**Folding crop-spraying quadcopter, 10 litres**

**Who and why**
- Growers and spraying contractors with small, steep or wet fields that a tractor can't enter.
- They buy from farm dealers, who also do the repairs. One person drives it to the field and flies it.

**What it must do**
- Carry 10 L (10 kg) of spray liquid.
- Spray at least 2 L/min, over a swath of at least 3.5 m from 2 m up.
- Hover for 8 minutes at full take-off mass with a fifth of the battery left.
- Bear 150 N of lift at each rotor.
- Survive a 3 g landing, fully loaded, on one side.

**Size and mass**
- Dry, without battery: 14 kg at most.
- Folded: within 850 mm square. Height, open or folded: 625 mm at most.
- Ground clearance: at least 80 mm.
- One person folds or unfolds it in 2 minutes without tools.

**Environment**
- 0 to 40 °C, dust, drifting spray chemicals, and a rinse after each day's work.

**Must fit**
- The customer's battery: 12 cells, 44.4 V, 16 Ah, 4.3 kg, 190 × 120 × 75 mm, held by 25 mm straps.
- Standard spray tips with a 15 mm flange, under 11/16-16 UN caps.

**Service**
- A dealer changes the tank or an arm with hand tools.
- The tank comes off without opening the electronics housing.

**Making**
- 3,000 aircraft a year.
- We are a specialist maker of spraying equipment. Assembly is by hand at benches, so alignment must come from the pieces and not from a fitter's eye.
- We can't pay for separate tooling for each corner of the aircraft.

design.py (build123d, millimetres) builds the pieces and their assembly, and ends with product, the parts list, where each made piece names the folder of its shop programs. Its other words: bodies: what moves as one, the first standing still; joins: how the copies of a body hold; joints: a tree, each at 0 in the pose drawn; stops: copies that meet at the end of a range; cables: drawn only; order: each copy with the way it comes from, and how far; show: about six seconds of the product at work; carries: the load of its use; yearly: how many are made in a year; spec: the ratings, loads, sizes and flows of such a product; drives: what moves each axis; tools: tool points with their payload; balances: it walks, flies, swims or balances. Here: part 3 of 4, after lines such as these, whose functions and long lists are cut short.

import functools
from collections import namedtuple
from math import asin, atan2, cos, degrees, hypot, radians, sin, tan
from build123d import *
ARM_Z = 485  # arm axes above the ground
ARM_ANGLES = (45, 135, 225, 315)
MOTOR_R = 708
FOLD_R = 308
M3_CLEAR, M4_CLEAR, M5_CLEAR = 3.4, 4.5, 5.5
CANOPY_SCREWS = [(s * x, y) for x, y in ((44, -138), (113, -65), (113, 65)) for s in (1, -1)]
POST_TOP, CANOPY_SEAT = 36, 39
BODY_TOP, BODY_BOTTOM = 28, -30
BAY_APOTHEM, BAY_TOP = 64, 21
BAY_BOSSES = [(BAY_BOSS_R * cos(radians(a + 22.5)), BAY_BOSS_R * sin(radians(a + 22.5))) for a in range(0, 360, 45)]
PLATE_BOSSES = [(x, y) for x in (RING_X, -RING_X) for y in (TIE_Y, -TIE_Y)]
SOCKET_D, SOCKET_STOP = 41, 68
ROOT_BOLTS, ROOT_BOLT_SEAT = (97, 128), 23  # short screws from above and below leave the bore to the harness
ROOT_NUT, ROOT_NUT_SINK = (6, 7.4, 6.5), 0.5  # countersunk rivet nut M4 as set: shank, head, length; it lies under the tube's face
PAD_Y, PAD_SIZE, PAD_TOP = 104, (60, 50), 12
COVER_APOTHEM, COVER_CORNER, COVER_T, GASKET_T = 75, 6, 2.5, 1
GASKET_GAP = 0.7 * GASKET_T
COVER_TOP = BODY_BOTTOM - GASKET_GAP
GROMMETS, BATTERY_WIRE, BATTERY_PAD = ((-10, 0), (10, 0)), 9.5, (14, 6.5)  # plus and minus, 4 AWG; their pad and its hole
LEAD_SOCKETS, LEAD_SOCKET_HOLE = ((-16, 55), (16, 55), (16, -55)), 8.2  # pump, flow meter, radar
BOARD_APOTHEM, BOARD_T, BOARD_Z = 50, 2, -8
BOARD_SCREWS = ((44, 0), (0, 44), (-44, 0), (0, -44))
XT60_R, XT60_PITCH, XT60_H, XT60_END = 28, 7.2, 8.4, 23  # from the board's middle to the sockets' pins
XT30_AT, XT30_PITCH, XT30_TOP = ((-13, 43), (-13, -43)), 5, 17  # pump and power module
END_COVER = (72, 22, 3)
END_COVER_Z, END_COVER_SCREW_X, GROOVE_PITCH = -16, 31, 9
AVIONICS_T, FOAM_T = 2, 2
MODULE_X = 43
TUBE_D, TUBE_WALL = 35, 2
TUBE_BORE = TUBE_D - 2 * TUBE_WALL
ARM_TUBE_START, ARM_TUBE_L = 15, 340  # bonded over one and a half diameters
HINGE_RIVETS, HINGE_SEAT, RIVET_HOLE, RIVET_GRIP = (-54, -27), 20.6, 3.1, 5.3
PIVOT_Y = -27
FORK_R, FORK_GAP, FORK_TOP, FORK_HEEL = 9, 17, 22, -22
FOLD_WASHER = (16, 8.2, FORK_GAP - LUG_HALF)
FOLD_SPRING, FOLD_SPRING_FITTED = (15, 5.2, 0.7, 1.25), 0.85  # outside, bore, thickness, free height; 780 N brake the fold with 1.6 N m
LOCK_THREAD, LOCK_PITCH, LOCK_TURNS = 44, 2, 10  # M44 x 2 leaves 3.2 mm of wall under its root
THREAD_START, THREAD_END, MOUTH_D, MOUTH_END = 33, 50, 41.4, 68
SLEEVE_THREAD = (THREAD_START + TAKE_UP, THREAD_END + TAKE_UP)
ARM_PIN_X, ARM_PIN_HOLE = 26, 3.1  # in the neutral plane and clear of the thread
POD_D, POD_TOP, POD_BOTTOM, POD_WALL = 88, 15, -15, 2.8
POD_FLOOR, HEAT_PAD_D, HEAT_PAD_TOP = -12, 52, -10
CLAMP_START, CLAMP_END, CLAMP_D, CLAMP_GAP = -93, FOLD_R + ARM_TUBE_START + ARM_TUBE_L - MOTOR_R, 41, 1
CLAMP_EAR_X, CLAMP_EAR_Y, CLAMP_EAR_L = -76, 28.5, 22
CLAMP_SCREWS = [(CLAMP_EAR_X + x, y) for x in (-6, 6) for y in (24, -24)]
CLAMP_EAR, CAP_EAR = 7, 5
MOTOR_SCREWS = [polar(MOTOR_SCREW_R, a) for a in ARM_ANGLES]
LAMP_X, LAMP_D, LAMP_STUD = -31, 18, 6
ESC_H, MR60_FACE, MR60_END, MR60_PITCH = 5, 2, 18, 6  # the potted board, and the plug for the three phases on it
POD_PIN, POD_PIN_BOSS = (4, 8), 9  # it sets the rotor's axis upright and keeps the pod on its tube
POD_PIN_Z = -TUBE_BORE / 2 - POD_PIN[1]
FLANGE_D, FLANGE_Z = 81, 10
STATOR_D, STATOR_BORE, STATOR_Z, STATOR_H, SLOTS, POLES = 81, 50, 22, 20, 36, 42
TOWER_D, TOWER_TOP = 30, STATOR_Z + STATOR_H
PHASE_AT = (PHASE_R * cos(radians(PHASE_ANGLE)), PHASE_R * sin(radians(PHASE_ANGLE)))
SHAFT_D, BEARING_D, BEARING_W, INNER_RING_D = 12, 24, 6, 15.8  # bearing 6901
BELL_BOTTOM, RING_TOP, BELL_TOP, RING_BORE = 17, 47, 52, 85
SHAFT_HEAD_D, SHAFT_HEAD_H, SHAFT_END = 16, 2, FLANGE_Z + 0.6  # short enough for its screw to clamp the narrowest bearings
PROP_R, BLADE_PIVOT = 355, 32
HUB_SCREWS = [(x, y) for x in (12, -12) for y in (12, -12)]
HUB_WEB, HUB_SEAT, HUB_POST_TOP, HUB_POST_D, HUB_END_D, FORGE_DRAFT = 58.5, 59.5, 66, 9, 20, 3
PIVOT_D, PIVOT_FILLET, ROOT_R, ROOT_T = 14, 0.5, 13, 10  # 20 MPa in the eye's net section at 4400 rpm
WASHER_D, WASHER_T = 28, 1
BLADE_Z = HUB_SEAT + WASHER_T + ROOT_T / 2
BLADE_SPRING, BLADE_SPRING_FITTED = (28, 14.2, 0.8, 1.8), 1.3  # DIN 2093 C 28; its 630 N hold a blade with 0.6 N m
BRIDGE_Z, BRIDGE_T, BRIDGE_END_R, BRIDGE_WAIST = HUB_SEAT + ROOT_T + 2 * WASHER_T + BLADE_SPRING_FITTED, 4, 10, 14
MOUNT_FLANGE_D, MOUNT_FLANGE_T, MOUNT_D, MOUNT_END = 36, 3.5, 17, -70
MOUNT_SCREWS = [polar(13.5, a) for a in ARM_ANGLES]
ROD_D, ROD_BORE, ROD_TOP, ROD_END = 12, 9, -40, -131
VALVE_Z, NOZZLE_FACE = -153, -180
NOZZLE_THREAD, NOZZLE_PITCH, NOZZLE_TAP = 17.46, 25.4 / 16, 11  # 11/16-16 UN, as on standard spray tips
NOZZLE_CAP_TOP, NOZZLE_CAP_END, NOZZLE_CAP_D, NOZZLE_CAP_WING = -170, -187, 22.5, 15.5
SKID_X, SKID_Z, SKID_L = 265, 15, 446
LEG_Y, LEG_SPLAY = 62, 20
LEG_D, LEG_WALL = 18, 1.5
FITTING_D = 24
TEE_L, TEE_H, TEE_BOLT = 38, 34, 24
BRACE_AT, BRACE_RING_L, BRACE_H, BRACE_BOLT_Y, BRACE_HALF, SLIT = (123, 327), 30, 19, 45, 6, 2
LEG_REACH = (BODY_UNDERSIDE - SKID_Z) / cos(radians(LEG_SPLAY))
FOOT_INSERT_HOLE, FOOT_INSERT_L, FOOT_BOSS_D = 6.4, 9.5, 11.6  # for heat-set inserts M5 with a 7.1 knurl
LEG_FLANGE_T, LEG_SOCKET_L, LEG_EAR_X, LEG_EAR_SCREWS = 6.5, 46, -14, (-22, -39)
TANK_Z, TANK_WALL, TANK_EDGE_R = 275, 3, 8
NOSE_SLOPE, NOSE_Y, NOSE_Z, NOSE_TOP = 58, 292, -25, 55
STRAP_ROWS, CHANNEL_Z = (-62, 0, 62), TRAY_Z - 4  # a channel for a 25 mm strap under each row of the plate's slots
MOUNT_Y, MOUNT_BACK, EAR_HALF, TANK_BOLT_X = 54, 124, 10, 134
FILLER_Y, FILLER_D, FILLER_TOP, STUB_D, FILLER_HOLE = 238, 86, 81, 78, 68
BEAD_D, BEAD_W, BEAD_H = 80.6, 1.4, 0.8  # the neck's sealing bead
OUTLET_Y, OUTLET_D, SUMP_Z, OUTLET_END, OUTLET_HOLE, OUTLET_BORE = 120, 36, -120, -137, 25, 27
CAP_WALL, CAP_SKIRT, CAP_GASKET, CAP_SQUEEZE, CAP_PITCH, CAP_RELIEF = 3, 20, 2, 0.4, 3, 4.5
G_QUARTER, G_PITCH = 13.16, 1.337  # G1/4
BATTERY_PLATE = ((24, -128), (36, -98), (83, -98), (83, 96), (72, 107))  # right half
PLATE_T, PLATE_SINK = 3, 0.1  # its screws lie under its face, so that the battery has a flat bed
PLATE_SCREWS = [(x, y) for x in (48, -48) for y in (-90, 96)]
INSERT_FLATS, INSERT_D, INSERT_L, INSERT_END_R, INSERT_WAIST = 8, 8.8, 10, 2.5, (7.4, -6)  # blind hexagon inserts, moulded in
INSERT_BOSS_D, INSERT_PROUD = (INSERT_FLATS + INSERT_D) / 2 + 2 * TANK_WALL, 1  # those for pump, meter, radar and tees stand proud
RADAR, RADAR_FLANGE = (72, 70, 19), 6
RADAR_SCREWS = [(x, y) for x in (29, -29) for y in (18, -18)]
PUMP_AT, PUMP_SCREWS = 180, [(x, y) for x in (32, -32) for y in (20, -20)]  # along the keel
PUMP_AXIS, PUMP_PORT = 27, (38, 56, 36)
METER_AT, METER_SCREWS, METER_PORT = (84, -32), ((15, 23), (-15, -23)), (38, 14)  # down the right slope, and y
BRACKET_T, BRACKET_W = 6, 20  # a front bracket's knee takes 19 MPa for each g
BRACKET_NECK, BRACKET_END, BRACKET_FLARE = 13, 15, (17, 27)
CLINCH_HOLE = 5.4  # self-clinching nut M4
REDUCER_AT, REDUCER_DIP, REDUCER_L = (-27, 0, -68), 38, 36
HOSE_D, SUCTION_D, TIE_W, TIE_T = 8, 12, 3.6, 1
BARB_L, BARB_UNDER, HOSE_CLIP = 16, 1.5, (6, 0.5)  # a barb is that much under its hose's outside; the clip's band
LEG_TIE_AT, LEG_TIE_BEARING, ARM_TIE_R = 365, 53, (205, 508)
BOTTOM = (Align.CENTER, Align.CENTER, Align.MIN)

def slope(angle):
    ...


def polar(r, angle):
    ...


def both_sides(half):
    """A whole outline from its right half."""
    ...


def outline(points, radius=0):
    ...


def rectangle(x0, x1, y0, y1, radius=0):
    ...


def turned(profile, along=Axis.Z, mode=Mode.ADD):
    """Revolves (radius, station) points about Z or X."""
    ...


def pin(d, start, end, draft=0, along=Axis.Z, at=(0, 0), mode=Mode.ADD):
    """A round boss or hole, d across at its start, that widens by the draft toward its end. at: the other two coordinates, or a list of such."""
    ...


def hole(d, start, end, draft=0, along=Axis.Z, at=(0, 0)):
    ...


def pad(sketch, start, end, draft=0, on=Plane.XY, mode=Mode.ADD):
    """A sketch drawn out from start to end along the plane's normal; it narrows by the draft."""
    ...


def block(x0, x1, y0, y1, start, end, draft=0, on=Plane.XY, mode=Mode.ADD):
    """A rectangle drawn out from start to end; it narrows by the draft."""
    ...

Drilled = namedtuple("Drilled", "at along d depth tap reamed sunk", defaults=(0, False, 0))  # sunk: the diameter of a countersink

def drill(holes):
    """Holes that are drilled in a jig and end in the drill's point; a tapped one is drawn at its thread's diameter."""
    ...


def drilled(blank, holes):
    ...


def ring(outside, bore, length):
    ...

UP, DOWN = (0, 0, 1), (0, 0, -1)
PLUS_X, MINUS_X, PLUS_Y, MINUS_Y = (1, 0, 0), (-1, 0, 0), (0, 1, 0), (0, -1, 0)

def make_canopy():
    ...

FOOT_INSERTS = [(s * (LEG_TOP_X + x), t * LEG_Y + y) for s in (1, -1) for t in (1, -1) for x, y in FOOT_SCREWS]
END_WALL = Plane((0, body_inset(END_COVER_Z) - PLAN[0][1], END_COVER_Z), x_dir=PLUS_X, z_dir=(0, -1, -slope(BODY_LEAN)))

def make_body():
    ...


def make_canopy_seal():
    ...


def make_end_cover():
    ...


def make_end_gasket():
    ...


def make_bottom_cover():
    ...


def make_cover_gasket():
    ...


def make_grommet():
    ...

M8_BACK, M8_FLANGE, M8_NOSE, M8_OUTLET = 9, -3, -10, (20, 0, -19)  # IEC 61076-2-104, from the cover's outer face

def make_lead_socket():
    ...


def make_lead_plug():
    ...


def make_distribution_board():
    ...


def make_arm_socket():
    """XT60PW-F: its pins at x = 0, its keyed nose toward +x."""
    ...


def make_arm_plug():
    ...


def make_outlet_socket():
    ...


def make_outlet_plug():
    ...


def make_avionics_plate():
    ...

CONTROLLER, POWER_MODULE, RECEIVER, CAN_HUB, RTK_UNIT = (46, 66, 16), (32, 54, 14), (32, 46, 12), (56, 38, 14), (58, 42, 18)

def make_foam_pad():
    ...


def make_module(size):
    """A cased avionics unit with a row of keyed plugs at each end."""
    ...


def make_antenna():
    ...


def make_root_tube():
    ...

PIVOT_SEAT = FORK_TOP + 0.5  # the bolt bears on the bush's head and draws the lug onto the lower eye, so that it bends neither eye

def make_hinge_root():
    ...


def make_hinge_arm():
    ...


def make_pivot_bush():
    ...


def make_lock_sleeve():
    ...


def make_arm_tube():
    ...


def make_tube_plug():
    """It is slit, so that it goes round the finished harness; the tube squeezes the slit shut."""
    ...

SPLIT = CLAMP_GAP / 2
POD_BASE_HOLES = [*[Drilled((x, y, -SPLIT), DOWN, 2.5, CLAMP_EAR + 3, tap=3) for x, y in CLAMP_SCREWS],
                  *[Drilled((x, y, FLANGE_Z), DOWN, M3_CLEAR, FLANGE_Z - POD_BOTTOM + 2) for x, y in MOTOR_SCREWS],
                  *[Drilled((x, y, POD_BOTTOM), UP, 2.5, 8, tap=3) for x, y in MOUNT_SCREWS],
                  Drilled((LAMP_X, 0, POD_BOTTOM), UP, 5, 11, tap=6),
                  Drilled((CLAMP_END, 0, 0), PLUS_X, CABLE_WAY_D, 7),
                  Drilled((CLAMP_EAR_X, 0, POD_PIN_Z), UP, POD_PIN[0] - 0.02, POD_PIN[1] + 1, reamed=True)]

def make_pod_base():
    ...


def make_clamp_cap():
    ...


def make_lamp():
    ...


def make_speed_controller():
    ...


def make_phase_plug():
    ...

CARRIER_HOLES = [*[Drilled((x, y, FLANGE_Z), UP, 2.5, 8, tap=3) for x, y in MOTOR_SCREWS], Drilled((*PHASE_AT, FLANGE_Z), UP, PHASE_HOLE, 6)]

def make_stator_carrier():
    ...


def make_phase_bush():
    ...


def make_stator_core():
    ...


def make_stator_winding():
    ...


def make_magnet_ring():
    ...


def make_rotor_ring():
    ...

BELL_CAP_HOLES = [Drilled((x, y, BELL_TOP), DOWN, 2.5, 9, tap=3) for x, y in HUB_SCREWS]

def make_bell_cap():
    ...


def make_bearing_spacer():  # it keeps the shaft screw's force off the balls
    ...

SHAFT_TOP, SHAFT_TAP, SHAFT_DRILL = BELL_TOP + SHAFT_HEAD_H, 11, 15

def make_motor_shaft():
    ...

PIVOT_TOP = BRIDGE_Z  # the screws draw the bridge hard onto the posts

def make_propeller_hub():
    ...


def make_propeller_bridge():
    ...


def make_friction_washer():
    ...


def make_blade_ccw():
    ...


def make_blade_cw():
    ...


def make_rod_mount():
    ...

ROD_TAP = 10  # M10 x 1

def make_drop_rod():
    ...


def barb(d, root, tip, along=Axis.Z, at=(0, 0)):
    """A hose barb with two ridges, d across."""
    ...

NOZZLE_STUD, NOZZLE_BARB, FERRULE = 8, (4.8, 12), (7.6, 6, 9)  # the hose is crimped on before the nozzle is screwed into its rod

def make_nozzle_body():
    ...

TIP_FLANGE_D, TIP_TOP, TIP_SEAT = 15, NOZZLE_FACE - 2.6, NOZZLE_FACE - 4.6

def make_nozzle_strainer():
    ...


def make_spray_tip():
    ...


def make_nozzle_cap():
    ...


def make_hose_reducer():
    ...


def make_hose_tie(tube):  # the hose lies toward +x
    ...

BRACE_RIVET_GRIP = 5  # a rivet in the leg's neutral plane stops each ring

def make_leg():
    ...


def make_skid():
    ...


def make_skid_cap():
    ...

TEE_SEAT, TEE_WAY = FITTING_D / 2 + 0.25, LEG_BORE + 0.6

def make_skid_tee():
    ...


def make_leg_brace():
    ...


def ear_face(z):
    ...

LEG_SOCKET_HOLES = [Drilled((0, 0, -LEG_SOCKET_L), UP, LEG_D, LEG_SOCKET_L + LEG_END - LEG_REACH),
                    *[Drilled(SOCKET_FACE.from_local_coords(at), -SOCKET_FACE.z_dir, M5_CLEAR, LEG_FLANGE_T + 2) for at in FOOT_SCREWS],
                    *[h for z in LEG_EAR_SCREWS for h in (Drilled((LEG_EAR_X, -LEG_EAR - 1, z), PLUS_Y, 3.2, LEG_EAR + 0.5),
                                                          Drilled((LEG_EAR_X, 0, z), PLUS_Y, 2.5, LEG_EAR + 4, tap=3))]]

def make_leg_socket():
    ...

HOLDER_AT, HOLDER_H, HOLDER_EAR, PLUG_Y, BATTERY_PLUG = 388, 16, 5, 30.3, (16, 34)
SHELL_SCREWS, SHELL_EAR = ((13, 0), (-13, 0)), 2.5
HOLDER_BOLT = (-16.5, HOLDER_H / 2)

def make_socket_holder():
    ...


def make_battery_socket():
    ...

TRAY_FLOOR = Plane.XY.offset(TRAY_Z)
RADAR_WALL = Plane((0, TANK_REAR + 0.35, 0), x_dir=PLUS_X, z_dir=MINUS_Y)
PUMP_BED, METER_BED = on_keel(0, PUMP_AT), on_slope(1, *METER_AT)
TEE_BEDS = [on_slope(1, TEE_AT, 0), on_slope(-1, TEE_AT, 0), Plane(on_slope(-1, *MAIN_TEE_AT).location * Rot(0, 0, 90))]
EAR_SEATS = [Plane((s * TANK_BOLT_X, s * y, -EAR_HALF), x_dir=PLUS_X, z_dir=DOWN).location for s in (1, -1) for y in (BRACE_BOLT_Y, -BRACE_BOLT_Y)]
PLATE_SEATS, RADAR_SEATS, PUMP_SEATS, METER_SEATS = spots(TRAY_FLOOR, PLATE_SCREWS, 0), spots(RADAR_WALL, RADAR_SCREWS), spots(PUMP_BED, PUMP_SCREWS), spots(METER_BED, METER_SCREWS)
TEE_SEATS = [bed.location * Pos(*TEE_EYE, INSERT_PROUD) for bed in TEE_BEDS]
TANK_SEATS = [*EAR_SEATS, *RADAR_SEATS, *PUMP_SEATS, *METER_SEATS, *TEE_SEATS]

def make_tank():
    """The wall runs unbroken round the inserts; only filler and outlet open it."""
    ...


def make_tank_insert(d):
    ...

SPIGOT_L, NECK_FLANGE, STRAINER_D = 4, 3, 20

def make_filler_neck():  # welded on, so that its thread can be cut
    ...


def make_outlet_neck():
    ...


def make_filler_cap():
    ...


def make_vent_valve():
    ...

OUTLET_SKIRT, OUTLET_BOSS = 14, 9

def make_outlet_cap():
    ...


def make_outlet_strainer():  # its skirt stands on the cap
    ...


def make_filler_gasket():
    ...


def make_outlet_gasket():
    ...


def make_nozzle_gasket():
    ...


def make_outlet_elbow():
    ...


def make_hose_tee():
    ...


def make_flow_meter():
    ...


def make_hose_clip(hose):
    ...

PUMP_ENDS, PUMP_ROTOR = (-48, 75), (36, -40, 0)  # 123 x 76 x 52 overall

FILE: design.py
def make_pump_case():
    port_x, port_y, port_z = PUMP_PORT
    d, start, end = PUMP_ROTOR
    with BuildPart() as pump:
        pin(50, PUMP_ENDS[0], 8, along=Axis.Y, at=(0, PUMP_AXIS))
        pad(rectangle(-22, 22, 5, 49, 7), -8, -PUMP_ENDS[1] + 8, on=Plane.XZ)
        pad(rectangle(-17, 17, 10, 44, 5), -PUMP_ENDS[1] + 8, -PUMP_ENDS[1], on=Plane.XZ)
        pad(rectangle(-38, 38, -27, 27, 5), 0, 4)
        block(-14, 14, -27, 27, 4, 9)
        pad(rectangle(-15, 15, 24, 66, 4), 49, 51)  # the valve cover and its screws
        pin(5, 51, 52, -20, at=[(x, y) for x in (11, -11) for y in (28, 45, 62)])
        for hose, way in ((SUCTION_D, 1), (HOSE_D, -1)):
            barb(hose - BARB_UNDER, way * (port_x - BARB_L), way * port_x, Axis.X, (port_y, port_z))
            hole(0.68 * (hose - BARB_UNDER), 0, way * port_x, along=Axis.X, at=(port_y, port_z))
        hole(d + 2, start - 1, end + 1, along=Axis.Y, at=(0, PUMP_AXIS))
        hole(8.06, start - 5, 34, along=Axis.Y, at=(0, PUMP_AXIS))
        hole(2, 0, PUMP_AXIS, at=(0, 22))  # breather
        hole(22, 15, 29, along=Axis.Y, at=(0, PUMP_AXIS))
        hole(4.3, 0, 4, at=PUMP_SCREWS)
    return pump.part


def make_pump_rotor():
    d, start, end = PUMP_ROTOR
    with BuildPart() as rotor:
        pin(d, start, end, along=Axis.Y, at=(0, PUMP_AXIS))
        pin(8, start - 4.95, 33.95, along=Axis.Y, at=(0, PUMP_AXIS))
        pin(16, 17, 27, along=Axis.Y, at=(0, PUMP_AXIS + 1.5))  # the eccentric that works the diaphragm
    return rotor.part


RADAR_GLAND = (RADAR[1] / 2 + 15, 8)


def make_radar():
    x, y, thick = RADAR[0] / 2, RADAR[1] / 2, RADAR[2]
    with BuildPart() as radar:
        pad(outline(both_sides([(x - 7, -y), (x, 7 - y), (x, y - 7), (x - 7, y)]), 4), 0, thick, 3)
        chamfer(radar.faces().sort_by(Axis.Z)[-1].edges(), 1.5)
        pin(13, y - 2, RADAR_GLAND[0] - 5, along=Axis.Y, at=(0, RADAR_GLAND[1]))
        pin(13, RADAR_GLAND[0] - 5, RADAR_GLAND[0], -30, Axis.Y, (0, RADAR_GLAND[1]))
        hole(4.3, 0, thick, at=RADAR_SCREWS)
        hole(8.5, RADAR_FLANGE, thick, at=RADAR_SCREWS)
    return radar.part


# x, y, length, width, angle
PLATE_SLOTS = [*[(s * 34, -64 + 17 * k, 40, 5, s * 45) for s in (1, -1) for k in range(9)],
               *[(s * x, y, 38, 3.5, 90) for s in (1, -1) for x in (64, 74) for y in STRAP_ROWS], *[(0, y, 24, 4, 90) for y in STRAP_ROWS], (0, -114, 22, 12, 0)]
SUNK_HEAD = (6.72, 2)  # ISO 10642 M3: head, key
PLATE_HOLES = [Drilled((x, y, PLATE_T), DOWN, M3_CLEAR, PLATE_T + 2, sunk=SUNK_HEAD[0] + 2 * PLATE_SINK) for x, y in PLATE_SCREWS]


def battery_plate_blank():
    with BuildPart() as plate:
        with BuildSketch():
            add(outline(both_sides(BATTERY_PLATE), 4))
            for x, y, length, width, angle in PLATE_SLOTS:
                with Locations((x, y)):
                    SlotOverall(length, width, rotation=angle, mode=Mode.SUBTRACT)
        extrude(amount=PLATE_T)
    return plate.part


def make_battery_plate():
    return drilled(battery_plate_blank(), PLATE_HOLES)


# The bracket's origin is its bolt hole on the brace's ear; x runs down the leg and z inward.
BRACKET_BEND = 90 + LEG_SPLAY
EAR_X = SKID_X - BRACE_AT[1] * sin(radians(LEG_SPLAY)) - BRACE_HALF * cos(radians(LEG_SPLAY))
EAR_Z = SKID_Z + BRACE_AT[1] * cos(radians(LEG_SPLAY)) - BRACE_HALF * sin(radians(LEG_SPLAY))
BRACKET_DROP = (EAR_Z - TANK_Z + EAR_HALF + BRACKET_T) / cos(radians(LEG_SPLAY))  # to the outer corner
BRACKET_FOOT = EAR_X + BRACKET_DROP * sin(radians(LEG_SPLAY)) - TANK_BOLT_X  # from the corner to the tank's screw
BRACKET_TOE, BRACKET_R, BRACKET_CORNERS = 6, 9, (3, 7)
BRACKET_SOLE = Plane((BRACKET_DROP, 0, 0)).rotated((0, -BRACKET_BEND, 0))
BRACKET_HOLES = [Drilled((0, 0, 0), UP, CLINCH_HOLE, BRACKET_T + 2), Drilled(BRACKET_SOLE.from_local_coords((BRACKET_FOOT, 0)), BRACKET_SOLE.z_dir, M4_CLEAR, BRACKET_T + 2)]


def bracket_edge(end):
    """One edge of the bracket's blank: stations from its bolt, and half widths."""
    return [(-BRACKET_END, BRACKET_NECK / 2), (BRACKET_FLARE[0], BRACKET_NECK / 2), (BRACKET_FLARE[1], BRACKET_W / 2), (end, BRACKET_W / 2)]


def make_tank_bracket():
    toe = [BRACKET_SOLE.from_local_coords((BRACKET_FOOT + BRACKET_TOE, 0, z)) for z in (0, BRACKET_T)]
    knee = (BRACKET_DROP - BRACKET_T * slope(BRACKET_BEND / 2), BRACKET_T)
    edge = bracket_edge(BRACKET_DROP)
    with BuildPart() as bracket:
        with BuildSketch(Plane.XZ) as side:
            add(outline([(-BRACKET_END, 0), (BRACKET_DROP, 0), *[(p.X, p.Z) for p in toe], knee, (-BRACKET_END, BRACKET_T)]))
            fillet(side.vertices().sort_by_distance((*knee, 0))[0], BRACKET_R)
            fillet(side.vertices().sort_by(Axis.X)[-1], BRACKET_R + BRACKET_T)
        extrude(amount=BRACKET_W, both=True)
        pad(outline([*edge, *[(x, -y) for x, y in edge[::-1]]]), 0, BRACKET_DROP, mode=Mode.INTERSECT)
        for across, radius in zip((Axis.Z, Axis((0, 0, 0), BRACKET_SOLE.z_dir)), BRACKET_CORNERS):
            fillet(bracket.edges().filter_by(across).group_by(Axis.X)[0], radius)
        drill(BRACKET_HOLES)
    return bracket.part


# ================================================================ standard parts
SOCKET_HEADS = {3: (5.5, 2.5), 4: (7, 3), 5: (8.5, 4)}  # ISO 4762: head, key
BUTTON_HEADS = {3: (5.7, 2), 4: (7.6, 2.5), 5: (9.5, 3)}  # ISO 7380
LOCK_NUTS = {3: (5.5, 2.4, 4), 4: (7, 3.2, 5), 5: (8, 4.7, 6.2)}  # ISO 10511: flats, hexagon, height


def shank(d, length):
    return [(0, -length), (0.38 * d, -length), (d / 2, 0.12 * d - length), (d / 2, 0)]


def hexagon(flats):
    return outline([polar(flats / 2 / cos(radians(30)), a) for a in range(0, 360, 60)])


def make_socket_screw(d, length):
    head, key = SOCKET_HEADS[d]
    with BuildPart() as screw:
        turned([*shank(d, length), (head / 2, 0), (head / 2, 0.9 * d), (0.45 * head, d), (0, d)])
        pad(hexagon(key), d, 0.45 * d, mode=Mode.SUBTRACT)
    return screw.part


def make_button_screw(d, length):
    head, key = BUTTON_HEADS[d]
    with BuildPart() as screw:
        turned([*shank(d, length), (head / 2, 0), (head / 2, 0.083 * d), (0.455 * head, 0.22 * d), (0.23 * head, 0.55 * d), (0, 0.55 * d)])
        pad(hexagon(key), 0.55 * d, 0.22 * d, mode=Mode.SUBTRACT)
    return screw.part


def make_sunk_screw(d, length):
    head, key = SUNK_HEAD
    with BuildPart() as screw:
        turned([*shank(d, length)[:-1], (d / 2, (d - head) / 2), (head / 2, 0), (0, 0)])
        pad(hexagon(key), 0, -0.44 * d, mode=Mode.SUBTRACT)
    return screw.part


def make_tapping_screw():
    with BuildPart() as screw:
        turned([(0, -9.5), (0.3, -9.5), (1.45, -7.2), (1.45, 0), (2.75, 0), (2.75, 1.4), (1.8, 2.4), (0, 2.4)])
        block(-1.4, 1.4, -0.35, 0.35, 2.4, 1.1, mode=Mode.SUBTRACT)
        block(-0.35, 0.35, -1.4, 1.4, 2.4, 1.1, mode=Mode.SUBTRACT)
    return screw.part


def make_rivet(grip):
    dome = [(2.62, 0), (2.2, 0.85), (1.3, 1.52), (0, 1.8)]
    with BuildPart() as rivet:
        turned([(1.5, 0), *dome, *[(r, -grip - z) for r, z in dome[::-1]], (1.5, -grip)])
    return rivet.part


def make_rivet_nut():
    """Its bulge closes behind the tube's wall."""
    r, head, length = ROOT_NUT[0] / 2, ROOT_NUT[1] / 2, ROOT_NUT[2]
    with BuildPart() as nut:
        turned([(2, 0), (head, 0), (r, r - head), (r, 0.15 - TUBE_WALL), (head, -TUBE_WALL), (head, -TUBE_WALL - 0.8), (r, -TUBE_WALL - 1.2), (r, -length), (2, -length)])
    return nut.part


def make_lock_nut(d):
    flats, body, height = LOCK_NUTS[d]
    with BuildPart() as nut:
        pad(hexagon(flats), 0, body)
        pin(0.94 * flats, body, height, -15)
        hole(d, 0, height)
    return nut.part


def make_panel_nut():
    with BuildPart() as nut:
        pad(hexagon(13), 0, 4)
        hole(8, 0, 4)
    return nut.part


def make_disc_spring(outside, bore, thick, free):
    """At its free height, with its rim downward."""
    with BuildPart() as spring:
        turned([(outside / 2, -free / 2), (outside / 2, thick - free / 2), (bore / 2, free / 2), (bore / 2, free / 2 - thick)])
    return spring.part


def make_insert(d, length, seat):
    with BuildPart() as insert:
        pin(seat, 0, -length)
        hole(d, 0, -length)
    return insert.part


def make_clinch_nut():
    with BuildPart() as nut:
        pin(7.9, 0, 2)
        pin(CLINCH_HOLE, 0, -0.9)
        hole(4, 2, -0.9)
    return nut.part


def make_dowel(d, length):
    with BuildPart() as dowel:
        Cylinder(d / 2, length, align=BOTTOM)
        chamfer(dowel.edges().filter_by(GeomType.CIRCLE), d / 10)
    return dowel.part


# ================================================================ places
FLIP, TO_X, TO_MINUS_X, TO_Y, TO_MINUS_Y = Rot(180, 0, 0), Rot(0, 90, 0), Rot(0, -90, 0), Rot(-90, 0, 0), Rot(90, 0, 0)
BODY, TANK = Pos(0, 0, ARM_Z), Pos(0, 0, TANK_Z)
ARMS = [BODY * Rot(0, 0, a) for a in ARM_ANGLES]
ROOT_FIXINGS = [arm * side * Pos(r, 0) for arm in ARMS for side in (Pos(), FLIP) for r in ROOT_BOLTS]
FOLDS = [arm * Pos(FOLD_R, 0) for arm in ARMS]
PIVOTS = [fold * Pos(0, PIVOT_Y) for fold in FOLDS]
PODS = [arm * Pos(MOTOR_R, 0) for arm in ARMS]
PROPS = [pod * Rot(0, 0, 90) for pod in PODS]
BLADES = [[prop * Rot(0, 0, a) * Pos(BLADE_PIVOT, 0, BLADE_Z) for a in (0, 180)] for prop in PROPS]
BEARINGS = [pod * Pos(0, 0, z) for pod in PODS for z in (FLANGE_Z, TOWER_TOP - BEARING_W)]
REDUCERS = [pod * Pos(*REDUCER_AT) * Rot(0, REDUCER_DIP, 0) for pod in PODS]
SIDES = [Rot(0, 0, a) * Pos(SKID_X, 0, SKID_Z) * Rot(0, -LEG_SPLAY, 0) for a in (0, 180)]
LEGS = [side * Pos(0, y) for side in SIDES for y in (LEG_Y, -LEG_Y)]
LEG_SOCKETS = [leg * Pos(0, 0, LEG_REACH) for leg in LEGS]
LOWER_BOLTS, UPPER_BOLTS = ([side * Pos(0, y, s) for side in SIDES for y in (BRACE_BOLT_Y, -BRACE_BOLT_Y)] for s in BRACE_AT)
LEG_TIES = [leg * Pos(0, 0, LEG_TIE_AT) * Rot(0, 0, LEG_TIE_BEARING if k % 2 else -LEG_TIE_BEARING) for k, leg in enumerate(LEGS)]
ARM_TIES = [[arm * Pos(r, 0) * TO_X for r in ARM_TIE_R] for arm in ARMS]
HOLDER = LEGS[3] * Pos(0, 0, HOLDER_AT) * Rot(0, 0, 180)
COVER, BOARD, BOARD_TOP = (BODY * Pos(0, 0, z) for z in (COVER_TOP, BOARD_Z, BOARD_Z + BOARD_T))
ARM_SOCKETS = [BOARD_TOP * Rot(0, 0, a) * Pos(XT60_R, 0) for a in ARM_ANGLES]
OUTLETS = [BOARD_TOP * Pos(*at) for at in XT30_AT]
FOAM_PADS = [*[BODY * Pos(x, 0, BAY_TOP + AVIONICS_T) for x in (0, -MODULE_X, MODULE_X)], *[BODY * Pos(0, y, PAD_TOP) for y in (-PAD_Y, PAD_Y)],
             BODY * Pos(0, PAD_Y, PAD_TOP + FOAM_T + RTK_UNIT[2])]
MODULES = [foam * Pos(0, 0, FOAM_T) for foam in FOAM_PADS]
FILLER_CAP = TANK * Pos(0, FILLER_Y, FILLER_TOP + BEAD_H + CAP_GASKET - CAP_SQUEEZE)
OUTLET_CAP = TANK * Pos(0, OUTLET_Y, OUTLET_END - CAP_GASKET + CAP_SQUEEZE)
ELBOW = OUTLET_CAP * Pos(0, 0, -OUTLET_BOSS)
SUMP = TANK * Pos(0, OUTLET_Y, SUMP_Z)
PLATE = TANK * TRAY_FLOOR.location
RADAR_AT, PUMP, METER, *TEES = [TANK * bed.location * Pos(0, 0, INSERT_PROUD) for bed in (RADAR_WALL, PUMP_BED, METER_BED, *TEE_BEDS)]

TANK_SCREWS = [TANK * seat * Pos(0, 0, grip)
               for seats, grip in ((EAR_SEATS, BRACKET_T), (RADAR_SEATS, RADAR_FLANGE), (PUMP_SEATS + METER_SEATS + TEE_SEATS, 4)) for seat in seats]
THRUST_WASHER_T, PIVOT_WASHER_T = 1.2, 1
NUT_SEAT = FORK_TOP + FOLD_SPRING_FITTED
LEADS = [COVER * Pos(x, y, -COVER_T) * Rot(0, 0, bearing) for (x, y), bearing in zip(LEAD_SOCKETS, (180, 0, 180))]
BARBS = [*[METER * Rot(0, 0, a) * Pos(METER_PORT[0] - BARB_L, 0, METER_PORT[1]) * TO_X for a in (90, 0)],
         *[PUMP * Pos(0, *PUMP_PORT[1:]) * Rot(0, 0, a) * Pos(PUMP_PORT[0] - BARB_L, 0) * TO_X for a in (0, 180)]]  # at their roots, in the order of the flow

if __name__ == "__main__":
    def copies(piece, places, then=Pos()):
        return [place * then * piece for place in places]

    def pattern(places, points, z):
        return [place * Pos(x, y, z) for place in places for x, y in points]

    every_blade = sum(BLADES, [])
    legs = [leg * Rot(0, 0, 180 * (k % 2)) for k, leg in enumerate(LEGS)]
    assembly = Compound(children=[
        BODY * make_body(),  # Body-1
        *copies(make_insert(3, 6, 4), pattern([BODY], CANOPY_SCREWS, POST_TOP)),  # Canopy insert
        *copies(make_insert(5, FOOT_INSERT_L, FOOT_INSERT_HOLE), pattern([BODY], FOOT_INSERTS, BODY_BOTTOM), FLIP),  # Leg insert
        BODY * Pos(0, 0, BODY_TOP) * make_canopy_seal(),  # Canopy seal-1
        BODY * make_canopy(),  # Canopy-1
        *copies(make_button_screw(3, 8), pattern([BODY], CANOPY_SCREWS, CANOPY_SEAT)),  # Canopy screw
        BODY * END_WALL.location * make_end_cover(),  # End cover-1
        BODY * END_WALL.location * Pos(0, 0, GASKET_GAP - GASKET_T) * make_end_gasket(),  # End gasket-1
        *copies(make_tapping_screw(), pattern([BODY * END_WALL.location], ((END_COVER_SCREW_X, 0), (-END_COVER_SCREW_X, 0)), END_COVER[2])),  # End cover screw
        COVER * make_bottom_cover(),  # Bottom cover-1
        COVER * make_cover_gasket(),  # Cover gasket-1
        *copies(make_tapping_screw(), pattern([COVER], BAY_BOSSES, -COVER_T), FLIP),  # Cover screw
        *copies(make_grommet(), pattern([COVER], GROMMETS, 0)),  # Battery grommet
        LEADS[0] * make_lead_socket(),  # Pump socket-1
        LEADS[0] * make_lead_plug(),  # Pump plug-1
        *copies(make_lead_socket(), LEADS[1:]),  # Signal socket
        *copies(make_lead_plug(), LEADS[1:]),  # Signal plug
        *copies(make_panel_nut(), LEADS, Pos(0, 0, COVER_T)),  # Panel nut
        BOARD * make_distribution_board(),  # Distribution board-1
        *copies(make_tapping_screw(), pattern([BOARD_TOP], BOARD_SCREWS, 0)),  # Board screw
        *copies(make_arm_socket(), ARM_SOCKETS),  # Arm socket
        *copies(make_arm_plug(), ARM_SOCKETS),  # Arm plug
        *copies(make_outlet_socket(), OUTLETS),  # Outlet socket
        *copies(make_outlet_plug(), OUTLETS),  # Outlet plug
        BODY * Pos(0, 0, BAY_TOP) * make_avionics_plate(),  # Avionics plate-1
        *copies(make_tapping_screw(), pattern([BODY], PLATE_BOSSES, BAY_TOP + AVIONICS_T)),  # Avionics screw
        *copies(make_foam_pad(), FOAM_PADS),  # Foam pad
        MODULES[0] * make_module(CONTROLLER),  # Flight controller-1
        MODULES[1] * make_module(POWER_MODULE),  # Power module-1
        MODULES[2] * make_module(RECEIVER),  # Receiver-1
        MODULES[3] * make_module(CAN_HUB),  # CAN hub-1
        MODULES[4] * make_module(RTK_UNIT),  # RTK unit-1
        MODULES[5] * make_antenna(),  # Antenna-1

        *copies(make_root_tube(), FOLDS),  # Root tube
        *copies(make_rivet_nut(), ROOT_FIXINGS, Pos(0, 0, TUBE_D / 2 - ROOT_NUT_SINK)),  # Root nut
        *copies(make_socket_screw(4, 12), ROOT_FIXINGS, Pos(0, 0, ROOT_BOLT_SEAT)),  # Root bolt
        *copies(make_tube_plug(), [p for arm, pod in zip(ARMS, PODS) for p in (arm * Pos(SOCKET_STOP, 0) * TO_X * Rot(0, 0, 90), pod * Pos(CLAMP_END, 0) * TO_MINUS_X * Rot(0, 0, -90))]),  # Tube plug
        *copies(make_hinge_root(), FOLDS),  # Hinge root
        *copies(make_rivet(RIVET_GRIP), [fold * Rot(a, 0, 0) * Pos(x, 0, HINGE_SEAT) for fold in FOLDS for a in (0, -90, 180, 90) for x in HINGE_RIVETS]),  # Hinge rivet
        *copies(make_hinge_arm(), FOLDS),  # Hinge arm
        *copies(make_pivot_bush(), PIVOTS),  # Pivot bush
        *copies(ring(*FOLD_WASHER), PIVOTS, Pos(0, 0, -FORK_GAP)),  # Fold washer
        *copies(make_disc_spring(*FOLD_SPRING), PIVOTS, FLIP * Pos(0, 0, FORK_TOP + FOLD_SPRING_FITTED / 2)),  # Fold spring
        *copies(ring(10, 5.3, PIVOT_WASHER_T), [pivot * seat for pivot in PIVOTS for seat in (Pos(0, 0, PIVOT_SEAT), FLIP * Pos(0, 0, NUT_SEAT))]),  # Pivot washer
        *copies(make_socket_screw(5, 55), PIVOTS, Pos(0, 0, PIVOT_SEAT + PIVOT_WASHER_T)),  # Pivot bolt
        *copies(make_lock_nut(5), PIVOTS, FLIP * Pos(0, 0, NUT_SEAT + PIVOT_WASHER_T)),  # Pivot nut
        *copies(make_lock_sleeve(), FOLDS),  # Lock sleeve
        *copies(make_arm_tube(), FOLDS),  # Arm tube
        *copies(make_dowel(3, 6), FOLDS, Pos(ARM_PIN_X, -TUBE_BORE / 2) * TO_MINUS_Y),  # Arm pin

        *copies(make_pod_base(), PODS),  # Pod base
        *copies(make_dowel(*POD_PIN), PODS, Pos(CLAMP_EAR_X, 0, POD_PIN_Z)),  # Pod pin
        *copies(make_clamp_cap(), PODS),  # Clamp cap
        *copies(make_socket_screw(3, 12), pattern(PODS, CLAMP_SCREWS, SPLIT + CAP_EAR)),  # Clamp screw
        *copies(make_lamp(), PODS, Pos(LAMP_X, 0, POD_BOTTOM)),  # Position lamp
        *copies(make_speed_controller(), PODS, Pos(0, 0, HEAT_PAD_TOP)),  # Speed controller
        *copies(make_phase_plug(), PODS, Pos(0, 0, HEAT_PAD_TOP + ESC_H)),  # Phase plug
        *copies(make_stator_carrier(), PODS),  # Stator carrier
        *copies(make_phase_bush(), PODS, Pos(*PHASE_AT, FLANGE_Z)),  # Phase grommet
        *copies(make_button_screw(3, 30), pattern(PODS, MOTOR_SCREWS, POD_BOTTOM), FLIP),  # Motor screw
        *copies(make_stator_core(), PODS, Pos(0, 0, STATOR_Z)),  # Stator core
        *copies(make_stator_winding(), PODS, Pos(0, 0, STATOR_Z)),  # Stator winding
        *copies(ring(BEARING_D, INNER_RING_D + 0.6, BEARING_W), BEARINGS),  # Bearing outer ring
        *copies(ring(INNER_RING_D, SHAFT_D, BEARING_W), BEARINGS),  # Bearing inner ring
        *copies(make_bearing_spacer(), PODS, Pos(0, 0, FLANGE_Z + BEARING_W)),  # Bearing spacer
        *copies(make_bell_cap(), PODS),  # Bell cap
        *copies(make_rotor_ring(), PODS),  # Rotor ring
        *copies(make_magnet_ring(), PODS, Pos(0, 0, STATOR_Z)),  # Magnet ring
        *copies(make_motor_shaft(), PODS),  # Motor shaft
        *copies(ring(15, 5.3, THRUST_WASHER_T), PODS, Pos(0, 0, FLANGE_Z) * FLIP),  # Thrust washer
        *copies(make_button_screw(5, 10), PODS, Pos(0, 0, FLANGE_Z - THRUST_WASHER_T) * FLIP),  # Shaft screw
        *copies(make_propeller_hub(), PROPS),  # Propeller hub
        *copies(make_socket_screw(3, 20), pattern(PROPS, HUB_SCREWS, HUB_POST_TOP)),  # Hub screw
        *copies(make_friction_washer(), [blade * way * Pos(0, 0, ROOT_T / 2) for blade in every_blade for way in (FLIP, Pos())]),  # Friction washer
        *copies(make_blade_cw(), BLADES[0] + BLADES[2]),  # Blade CW
        *copies(make_blade_ccw(), BLADES[1] + BLADES[3]),  # Blade CCW
        *copies(make_disc_spring(*BLADE_SPRING), every_blade, Pos(0, 0, ROOT_T / 2 + WASHER_T + BLADE_SPRING_FITTED / 2)),  # Blade spring
        *copies(make_propeller_bridge(), PROPS, Pos(0, 0, BRIDGE_Z)),  # Propeller bridge
        *copies(make_socket_screw(5, 20), every_blade, Pos(0, 0, BRIDGE_Z + BRIDGE_T - BLADE_Z)),  # Blade screw

        *copies(make_rod_mount(), PODS),  # Rod mount
        *copies(make_button_screw(3, 8), pattern(PODS, MOUNT_SCREWS, POD_BOTTOM - MOUNT_FLANGE_T), FLIP),  # Mount screw
        *copies(make_drop_rod(), PODS),  # Drop rod
        *copies(make_nozzle_body(), PODS),  # Nozzle body
        *copies(make_nozzle_strainer(), PODS, Pos(0, 0, NOZZLE_FACE)),  # Nozzle strainer
        *copies(make_nozzle_gasket(), PODS, Pos(0, 0, TIP_TOP)),  # Nozzle gasket
        *copies(make_spray_tip(), PODS, Pos(0, 0, TIP_TOP)),  # Spray tip
        *copies(make_nozzle_cap(), PODS),  # Nozzle cap
        *copies(make_hose_reducer(), REDUCERS),  # Hose reducer

        *copies(make_leg_socket(), LEG_SOCKETS),  # Leg socket
        *copies(make_socket_screw(5, 16), pattern([BODY], FOOT_INSERTS, BODY_BOTTOM - LEG_FLANGE_T), FLIP),  # Leg socket screw
        *copies(make_socket_screw(3, 12), [socket * Pos(LEG_EAR_X, -ear_face(z + 1.5), z) for socket in LEG_SOCKETS for z in LEG_EAR_SCREWS], TO_MINUS_Y),  # Leg clamp screw
        *copies(make_leg(), legs),  # Leg
        *copies(make_leg_brace(), [side * Pos(0, 0, s) for side in SIDES for s in BRACE_AT]),  # Leg brace
        *copies(make_rivet(BRACE_RIVET_GRIP), [leg * Pos(0, FITTING_D / 2, s) for leg in legs for s in BRACE_AT], TO_Y),  # Brace rivet
        *copies(make_button_screw(4, 20), LOWER_BOLTS, Pos(BRACE_HALF, 0) * TO_X),  # Brace bolt
        *copies(make_lock_nut(4), LOWER_BOLTS, Pos(-BRACE_HALF, 0) * TO_MINUS_X),  # Brace nut
        *copies(make_button_screw(4, 22), UPPER_BOLTS, Pos(BRACE_HALF, 0) * TO_X),  # Bracket bolt
        *copies(make_clinch_nut(), UPPER_BOLTS, Pos(-BRACE_HALF - BRACKET_T, 0) * TO_MINUS_X),  # Bracket nut
        *copies(make_skid_tee(), LEGS),  # Skid tee
        *copies(make_button_screw(3, 30), [leg * Pos(TEE_SEAT, 0, z) for leg in LEGS for z in (0, TEE_BOLT)], TO_X),  # Tee bolt
        *copies(make_lock_nut(3), [leg * Pos(-TEE_SEAT, 0, z) for leg in LEGS for z in (0, TEE_BOLT)], TO_MINUS_X),  # Tee nut
        *copies(make_skid(), SIDES),  # Skid
        *copies(make_skid_cap(), [side * way * Pos(0, 0, SKID_L / 2) for side in SIDES for way in (TO_Y, TO_MINUS_Y)]),  # Skid cap
        HOLDER * make_socket_holder(),  # Socket holder-1
        HOLDER * Pos(-HOLDER_EAR, *HOLDER_BOLT) * TO_MINUS_X * make_socket_screw(3, 16),  # Holder bolt-1
        HOLDER * Pos(HOLDER_EAR, *HOLDER_BOLT) * TO_X * make_lock_nut(3),  # Holder nut-1
        HOLDER * Pos(0, PLUG_Y) * make_battery_socket(),  # Battery socket-1
        *copies(make_tapping_screw(), pattern([HOLDER * Pos(0, PLUG_Y)], SHELL_SCREWS, HOLDER_H + SHELL_EAR)),  # Shell screw
        *copies(make_hose_tie(LEG_D), LEG_TIES),  # Leg tie
        *copies(make_hose_tie(TUBE_D), sum(ARM_TIES, [])),  # Arm tie

        TANK * make_tank(),  # Tank-1
        TANK * Pos(0, FILLER_Y, NOSE_TOP) * make_filler_neck(),  # Filler neck-1
        SUMP * FLIP * make_outlet_neck(),  # Outlet neck-1
        *copies(make_tank_insert(4), [TANK * seat for seat in TANK_SEATS]),  # Tank insert
        *copies(make_tank_insert(3), [TANK * seat for seat in PLATE_SEATS]),  # Plate insert
        *copies(make_button_screw(4, 12), TANK_SCREWS),  # Tank screw
        *copies(make_tank_bracket(), UPPER_BOLTS, Plane((-BRACE_HALF, 0, 0), x_dir=DOWN, z_dir=MINUS_X).location),  # Tank bracket
        PLATE * make_battery_plate(),  # Battery plate-1
        *copies(make_sunk_screw(3, 10), pattern([PLATE], PLATE_SCREWS, PLATE_T - PLATE_SINK)),  # Plate screw
        FILLER_CAP * make_filler_cap(),  # Filler cap-1
        FILLER_CAP * FLIP * make_filler_gasket(),  # Filler gasket-1
        FILLER_CAP * make_vent_valve(),  # Vent valve-1
        OUTLET_CAP * FLIP * make_outlet_cap(),  # Outlet cap-1
        OUTLET_CAP * make_outlet_gasket(),  # Outlet gasket-1
        SUMP * Pos(0, 0, -NECK_FLANGE) * make_outlet_strainer(),  # Outlet strainer-1
        ELBOW * make_outlet_elbow(),  # Outlet elbow-1
        METER * make_flow_meter(),  # Flow meter-1
        PUMP * make_pump_case(),  # Pump case-1
        PUMP * make_pump_rotor(),  # Pump rotor-1
        *copies(make_hose_clip(SUCTION_D), BARBS[:3], Pos(0, 0, 1)),  # Suction clip
        BARBS[3] * Pos(0, 0, 1) * make_hose_clip(HOSE_D),  # Delivery clip-1
        *copies(make_hose_tee(), TEES),  # Hose tee
        RADAR_AT * make_radar(),  # Radar-1
    ])


# ================================================================ product
NYLON, ALLOY, SHEET, DIE_CAST = "PA6-GF30", "aluminium 6061-T6", "aluminium 5052-H32", "aluminium A380"
BLACK, NATURAL, BLACK_COAT, POD_GREY, BRIGHT, DARK_STEEL = "#2b2b2d plastic", "#e9e9e9 plastic", "#29292b paint", "#3a3a3c paint", "stainless steel", "blackened steel"
ANODISED, A2, SPRING_STEEL = "#29292b anodised", "stainless steel 304", "stainless spring steel 301"


def made(name, material, finish, **more):
    return {name: {"folder": name.lower().replace(" ", "_"), "material": material, "finish": finish, **more}}


def bought(name, what, finish, **more):
    return {name: {"bought": what, "finish": finish, **more}}


def thread(male, d, pitch, start, end):
    return {"male": male, "d": d, "pitch": pitch, "from": list(start), "to": list(end)}


def thread_z(male, d, pitch, start, end, at=(0, 0)):
    return thread(male, d, pitch, (*at, start), (*at, end))


def tapped(holes):
    return [thread(False, h.tap, h.tap - h.d, Vector(h.at), Vector(h.at) + Vector(h.along) * (h.depth - 3)) for h in holes if h.tap]


STATOR = "wound stator of brushless motor 8120, 100 rpm/V, 44.4 V 1000 W"
PUMP_NAME = "diaphragm pump with brushless motor and controller, 5 L/min, 3.5 bar, 44.4 V 60 W"
M8_SOCKET_THREADS = [thread_z(True, 8, 0.5, 0, M8_BACK), thread_z(True, 8, 1, M8_FLANGE, M8_NOSE)]
M8_PLUG_THREADS = [thread_z(False, 8, 1, M8_FLANGE - 1, M8_NOSE)]
# Every screw in a metal thread that has no nylon insert is set in threadlocker, which is not listed as a join
PIECES = {
    **made("Body", NYLON, BLACK),
    **made("Canopy", "ASA", "#1f5df5 plastic"),
    **made("Canopy seal", "foam", "black foam"),
    **made("End cover", NYLON, BLACK),
    **made("End gasket", "foam", "black foam"),
    **made("Bottom cover", NYLON + " V0", BLACK),
    **made("Cover gasket", "foam", "black foam"),
    **made("Distribution board", "FR4", "green plastic"),
    **made("Avionics plate", SHEET, ANODISED),
    **made("Foam pad", "foam", "grey foam"),
    **made("Root tube", ALLOY, ANODISED),
    **made("Tube plug", "rubber EPDM", "black rubber"),
    **made("Hinge root", DIE_CAST, BLACK_COAT),
    **made("Hinge arm", DIE_CAST, BLACK_COAT, threads=[thread(True, LOCK_THREAD, LOCK_PITCH, (THREAD_START, 0, 0), (THREAD_END, 0, 0))]),
    **made("Lock sleeve", NYLON, BLACK, threads=[thread(False, LOCK_THREAD, LOCK_PITCH, *[(x, 0, 0) for x in SLEEVE_THREAD])]),
    **made("Pivot bush", "brass C360", "brass"),
    **made("Pod base", DIE_CAST, POD_GREY, threads=tapped(POD_BASE_HOLES)),
    **made("Clamp cap", DIE_CAST, POD_GREY),
    **made("Stator carrier", DIE_CAST, "aluminium", threads=tapped(CARRIER_HOLES)),
    **made("Bell cap", ALLOY, ANODISED, threads=tapped(BELL_CAP_HOLES)),  # the forge brings cap and hub to T6 before they are machined
    **made("Rotor ring", "mild steel S235", POD_GREY),
    **made("Motor shaft", "stainless steel 420", BRIGHT, threads=[thread_z(False, 5, 0.8, SHAFT_END, SHAFT_END + SHAFT_TAP)]),
    **made("Bearing spacer", ALLOY, "aluminium"),
    **made("Propeller hub", ALLOY, ANODISED, threads=[thread_z(False, 5, 0.8, PIVOT_TOP, BELL_TOP, (x, 0)) for x in (BLADE_PIVOT, -BLADE_PIVOT)]),
    **made("Propeller bridge", ALLOY, ANODISED),
    **made("Blade CW", NYLON, "#414143 plastic"),
    **made("Blade CCW", NYLON, "#414143 plastic"),
    **made("Rod mount", NYLON, BLACK),
    **made("Drop rod", ALLOY, ANODISED, threads=[thread_z(False, ROD_TAP, 1, ROD_END, ROD_END + ROD_TAP)]),
    **made("Nozzle gasket", "rubber FKM", "black rubber"),
    **made("Nozzle cap", "acetal (POM)", "#d8171f plastic", threads=[thread_z(False, NOZZLE_THREAD, NOZZLE_PITCH, NOZZLE_CAP_TOP, NOZZLE_CAP_TOP - NOZZLE_TAP)]),
    **made("Leg socket", DIE_CAST, BLACK_COAT, threads=tapped(LEG_SOCKET_HOLES)),
    **made("Leg", ALLOY, ANODISED),
    **made("Leg brace", NYLON, BLACK),
    **made("Skid tee", NYLON, BLACK),
    **made("Skid", ALLOY, ANODISED),
    **made("Skid cap", "rubber EPDM", "black rubber"),
    **made("Socket holder", NYLON, BLACK),
    **made("Tank", "HDPE", NATURAL),
    **made("Filler neck", "HDPE", NATURAL, threads=[thread_z(True, FILLER_D, CAP_PITCH, FILLER_TOP - NOSE_TOP, NECK_FLANGE + CAP_RELIEF)]),
    **made("Outlet neck", "HDPE", NATURAL, threads=[thread_z(True, OUTLET_D, CAP_PITCH, SUMP_Z - OUTLET_END, CAP_RELIEF)]),
    **made("Tank bracket", SHEET, ANODISED),
    **made("Battery plate", SHEET, ANODISED),
    **made("Filler cap", "HDPE", BLACK, threads=[thread_z(False, FILLER_D, CAP_PITCH, -CAP_SKIRT, -CAP_RELIEF)]),
    **made("Filler gasket", "rubber EPDM", "black rubber"),
    **made("Outlet cap", "HDPE", BLACK, threads=[thread_z(False, OUTLET_D, CAP_PITCH, -OUTLET_SKIRT, -CAP_RELIEF), thread_z(False, G_QUARTER, G_PITCH, 0, OUTLET_BOSS)]),
    **made("Outlet gasket", "rubber EPDM", "black rubber"),

    **bought("Arm tube", f"carbon fibre tube 35 x 31 x {ARM_TUBE_L}", "#4c4c4e plastic", material="carbon fibre", grams=106),  # supplied cut and drilled
    **bought("Stator core", STATOR, "steel", material="electrical steel M270-35A", grams=200),
    **bought("Stator winding", STATOR, "copper", material="copper", grams=110),
    **bought("Magnet ring", "rotor magnet set of brushless motor 8120, 42 poles N45SH in a cage", "chrome", grams=56),
    **bought("Speed controller", "potted sensorless speed controller 44.4 V 80 A", "black plastic", grams=75),
    **bought("Position lamp", "LED position lamp 5 V 0.5 W with M6 stud", "#dcdcdc plastic", grams=7, threads=[thread_z(True, 6, 1, 0, LAMP_STUD)]),
    **bought("Bearing outer ring", "BEARING 6901", "steel"),
    **bought("Bearing inner ring", "BEARING 6901", "steel"),
    **bought("Friction washer", "PTFE-faced steel thrust washer 14.2 x 28 x 1", DARK_STEEL, material=A2),
    **bought("Blade spring", "disc spring DIN 2093 C 28, 28 x 14.2 x 0.8, free height 1.8", DARK_STEEL, material=SPRING_STEEL, flexible=True),
    **bought("Fold spring", "disc spring 15 x 5.2 x 0.7, free height 1.25", DARK_STEEL, material=SPRING_STEEL, flexible=True),
    **bought("Fold washer", "bronze friction washer 8.2 x 16 x 0.5", "brass", material="phosphor bronze"),
    **bought("Thrust washer", "large washer DIN 9021, 5.3 x 15 x 1.2", BRIGHT, material=A2),
    **bought("Nozzle body", "nozzle body with check and bleed valve, barb and crimp ferrule for 6 x 4 hose", BLACK, material="acetal (POM)",
             threads=[thread_z(True, ROD_TAP, 1, ROD_END, ROD_END + NOZZLE_STUD), thread_z(True, NOZZLE_THREAD, NOZZLE_PITCH, NOZZLE_CAP_TOP + 1, NOZZLE_FACE)]),
    **bought("Nozzle strainer", "tip strainer, 50 mesh", "blue plastic", material="PP"),
    **bought("Spray tip", "flat fan spray tip 110-015", "#d8171f plastic", material="acetal (POM)"),
    **bought("Hose reducer", "push-in hose reducer 8 to 6", BLACK, material="acetal (POM)"),
    **bought("Hose tee", "push-in hose tee 8 with mounting eye", BLACK, material="acetal (POM)"),
    **bought("Suction clip", "ear clip for 12 mm hose", BRIGHT, material=A2),
    **bought("Delivery clip", "ear clip for 8 mm hose", BRIGHT, material=A2),
    **bought("Outlet elbow", "push-in swivel elbow G1/4 to 12 with sealed thread", BLACK, material="acetal (POM)", threads=[thread_z(True, G_QUARTER, G_PITCH, 0, OUTLET_BOSS)]),
    **bought("Outlet strainer", "suction strainer 20 x 51, 40 mesh", "white plastic", material="PP"),
    **bought("Vent valve", "umbrella vent valve 16", "black rubber", material="silicone"),
    **bought("Pump case", PUMP_NAME, BLACK, grams=288),
    **bought("Pump rotor", PUMP_NAME, "steel", grams=100),
    **bought("Flow meter", "turbine flow sensor 0.3 to 6 L/min, 5 V", BLACK, grams=45),
    **bought("Radar", "obstacle radar sensor 24 GHz, CAN, 12 V 2 W", "#333335 plastic", grams=110),
    **bought("Flight controller", "flight controller with IMU and barometer, 5 V", "#202024 paint", grams=87),
    **bought("Power module", "power module, 44.4 V in, 5 V and 12 V out", "#202024 paint", grams=41),
    **bought("Receiver", "radio receiver 2.4 GHz, 5 V", "#3c4048 plastic", grams=18),
    **bought("CAN hub", "CAN hub module, 12 V 0.5 W", "#202024 paint", grams=45),
    **bought("RTK unit", "RTK satellite receiver 12 V", "#23283a paint", grams=70),
    **bought("Antenna", "GNSS antenna with compass", "black plastic", grams=35),
    **bought("Arm socket", "XT60PW-F board socket 60 A", "yellow plastic", grams=4),
    **bought("Arm plug", "XT60 cable plug 60 A", "yellow plastic", grams=4),
    **bought("Outlet socket", "XT30UPB-F board socket 15 A", "yellow plastic", grams=1),
    **bought("Outlet plug", "XT30 cable plug 15 A", "yellow plastic", grams=1),
    **bought("Phase plug", "MR60 three-pole cable plug 60 A", "yellow plastic", grams=5),
    **bought("Battery socket", "QS12 anti-spark connector 250 A in a panel shell", "#f0a020 plastic", grams=55),
    **bought("Battery grommet", "sealing grommet 14 x 2.5 for one 9.5 mm wire", "black rubber", material="rubber EPDM"),
    **bought("Pump socket", "sealed panel socket M8, 3 poles, 60 V 4 A", BRIGHT, grams=6, threads=M8_SOCKET_THREADS),
    **bought("Pump plug", "sealed angled cable plug M8, 3 poles, 60 V 4 A", BLACK, grams=6, threads=M8_PLUG_THREADS),
    **bought("Signal socket", "sealed panel socket M8, 6 poles, 30 V 1.5 A", BRIGHT, grams=6, threads=M8_SOCKET_THREADS),
    **bought("Signal plug", "sealed angled cable plug M8, 6 poles, 30 V 1.5 A", BLACK, grams=6, threads=M8_PLUG_THREADS),
    **bought("Panel nut", "ISO4035 M8x0.5", BRIGHT),
    **bought("Phase grommet", "sleeve grommet 9 x 7 for a 5 mm wall", "black rubber", material="silicone"),
    **bought("Tank insert", "blind hexagon moulding insert M4 x 10", BRIGHT, material=A2, threads=[thread_z(False, 4, 0.7, 0, 1 - INSERT_L)]),
    **bought("Plate insert", "blind hexagon moulding insert M3 x 10", BRIGHT, material=A2, threads=[thread_z(False, 3, 0.5, 0, 1 - INSERT_L)]),
    **bought("Canopy insert", "INSERT M3x6", "brass"),
    **bought("Leg insert", "heat-set insert M5 x 9.5, knurl 7.1 for a 6.4 hole", "brass", material="brass C360", threads=[thread_z(False, 5, 0.8, 0, -FOOT_INSERT_L)]),
    **bought("Canopy screw", "ISO7380 M3x8", BRIGHT),
    **bought("End cover screw", "TAPPING 2.9x9.5", DARK_STEEL, material=A2),
    **bought("Cover screw", "TAPPING 2.9x9.5", BRIGHT),
    **bought("Board screw", "TAPPING 2.9x9.5", BRIGHT),
    **bought("Avionics screw", "TAPPING 2.9x9.5", BRIGHT),
    **bought("Shell screw", "TAPPING 2.9x9.5", BRIGHT),
    **bought("Leg tie", "cable tie 3.6 x 140, UV-proof", BLACK, material="PA6"),
    **bought("Arm tie", "cable tie 3.6 x 200, UV-proof", BLACK, material="PA6"),
    **bought("Root bolt", "ISO4762 M4x12", BRIGHT),  # in shear: the socket takes the arm's bending
    **bought("Root nut", "countersunk knurled rivet nut M4 for a 6 mm hole", BRIGHT, material=A2, set=True, threads=[thread_z(False, 4, 0.7, -TUBE_WALL, -ROOT_NUT[2])]),
    **bought("Hinge rivet", f"RIVET 3x{RIVET_GRIP}", BRIGHT, material=A2),  # a sealed blind rivet, set from outside
    **bought("Brace rivet", f"RIVET 3x{BRACE_RIVET_GRIP}", DARK_STEEL, material=A2),  # likewise
    **bought("Pivot washer", "ISO7089 M5", "brass"),
    **bought("Pivot bolt", "ISO4762 M5x55", BRIGHT),
    **bought("Pivot nut", "ISO7040 M5", BRIGHT),
    **bought("Arm pin", "ISO2338 3x6", BRIGHT),
    **bought("Pod pin", "ISO2338 4x8", BRIGHT),
    **bought("Clamp screw", "ISO4762 M3x12", BRIGHT),
    **bought("Motor screw", "ISO7380 M3x30", BRIGHT),
    **bought("Shaft screw", "ISO7380 M5x10", BRIGHT),
    **bought("Hub screw", "ISO4762 M3x20", BRIGHT),
    **bought("Blade screw", "ISO4762 M5x20", BRIGHT),
    **bought("Mount screw", "ISO7380 M3x8", BRIGHT),
    **bought("Leg socket screw", "ISO4762 M5x16", BRIGHT),
    **bought("Leg clamp screw", "ISO4762 M3x12", BRIGHT),
    **bought("Brace bolt", "ISO7380 M4x20", DARK_STEEL, material=A2),
    **bought("Brace nut", "ISO10511 M4", DARK_STEEL, material=A2),
    **bought("Bracket bolt", "ISO7380 M4x22", DARK_STEEL, material=A2),
    **bought("Bracket nut", "CLINCH M4", BRIGHT),
    **bought("Tee bolt", "ISO7380 M3x30", DARK_STEEL, material=A2),  # a cross pin in shear, only snug
    **bought("Tee nut", "ISO10511 M3", DARK_STEEL, material=A2),
    **bought("Holder bolt", "ISO4762 M3x16", BRIGHT),

    **bought("Holder nut", "ISO10511 M3", BRIGHT),
    **bought("Plate screw", "ISO10642 M3x10", DARK_STEEL, material=A2),
    **bought("Tank screw", "ISO7380 M4x12", DARK_STEEL, material=A2),
}

FOUR = range(4)


def of(name, k=0, count=1):
    """The names of the k-th set of that many copies."""
    return [f"{name}-{k * count + i + 1}" for i in range(count)]


def each(k, *names):
    return [copy for name in names for copy in (of(name, k) if isinstance(name, str) else of(name[0], k, name[1]))]


def blades(k):
    return of("Blade CCW" if k % 2 else "Blade CW", k // 2, 2)  # neighbours turn opposite ways, so two propellers are mirrored


def point(place, x=0, y=0, z=0):
    return [round(v, 3) for v in (place * Pos(x, y, z)).position]


def way(place, direction):
    return [round(v, 6) for v in (place * Pos(*direction)).position - place.position]


COVER_GROMMETS = of("Battery grommet", 0, 2)
MOULDED_IN = each(0, ("Tank insert", len(TANK_SEATS)), ("Plate insert", len(PLATE_SEATS)))  # the tank's wall closes round their flats and waists
BODIES, JOINTS, STOPS, DRIVES = {"frame": ["Body-1"], "pump rotor": ["Pump rotor-1"]}, [], [], []
JOINS = [*[[insert, "Body-1", "press"] for insert in each(0, ("Canopy insert", 6), ("Leg insert", 16))],  # knurled and melted in
         *[[grommet, "Bottom cover-1", "press"] for grommet in COVER_GROMMETS],  # held by their two lips as well
         *[[socket, "Distribution board-1", "solder"] for socket in each(0, ("Arm socket", 4), ("Outlet socket", 2))],
         *[[plug, plug.replace("plug", "socket"), "press"] for plug in each(0, ("Arm plug", 4), ("Outlet plug", 2))],  # held by sprung contacts
         *[[foam, other, "glue"] for foam, *pair in zip(of("Foam pad", 0, 6), each(0, "Flight controller", "Power module", "Receiver", "CAN hub", "RTK unit", "Antenna"),
                                                       ["Avionics plate-1"] * 3 + ["Body-1", "Body-1", "RTK unit-1"]) for other in pair],
         ["Canopy seal-1", "Body-1", "glue"], ["Cover gasket-1", "Bottom cover-1", "glue"], ["End gasket-1", "End cover-1", "glue"], ["Socket holder-1", "Leg-4", "clamp"],
         *[[*each(k, "Bracket nut", "Tank bracket"), "press"] for k in FOUR],
         ["Vent valve-1", "Filler cap-1", "press"],  # its barb is pulled through
         *[[neck, "Tank-1", "weld"] for neck in each(0, "Filler neck", "Outlet neck")]]
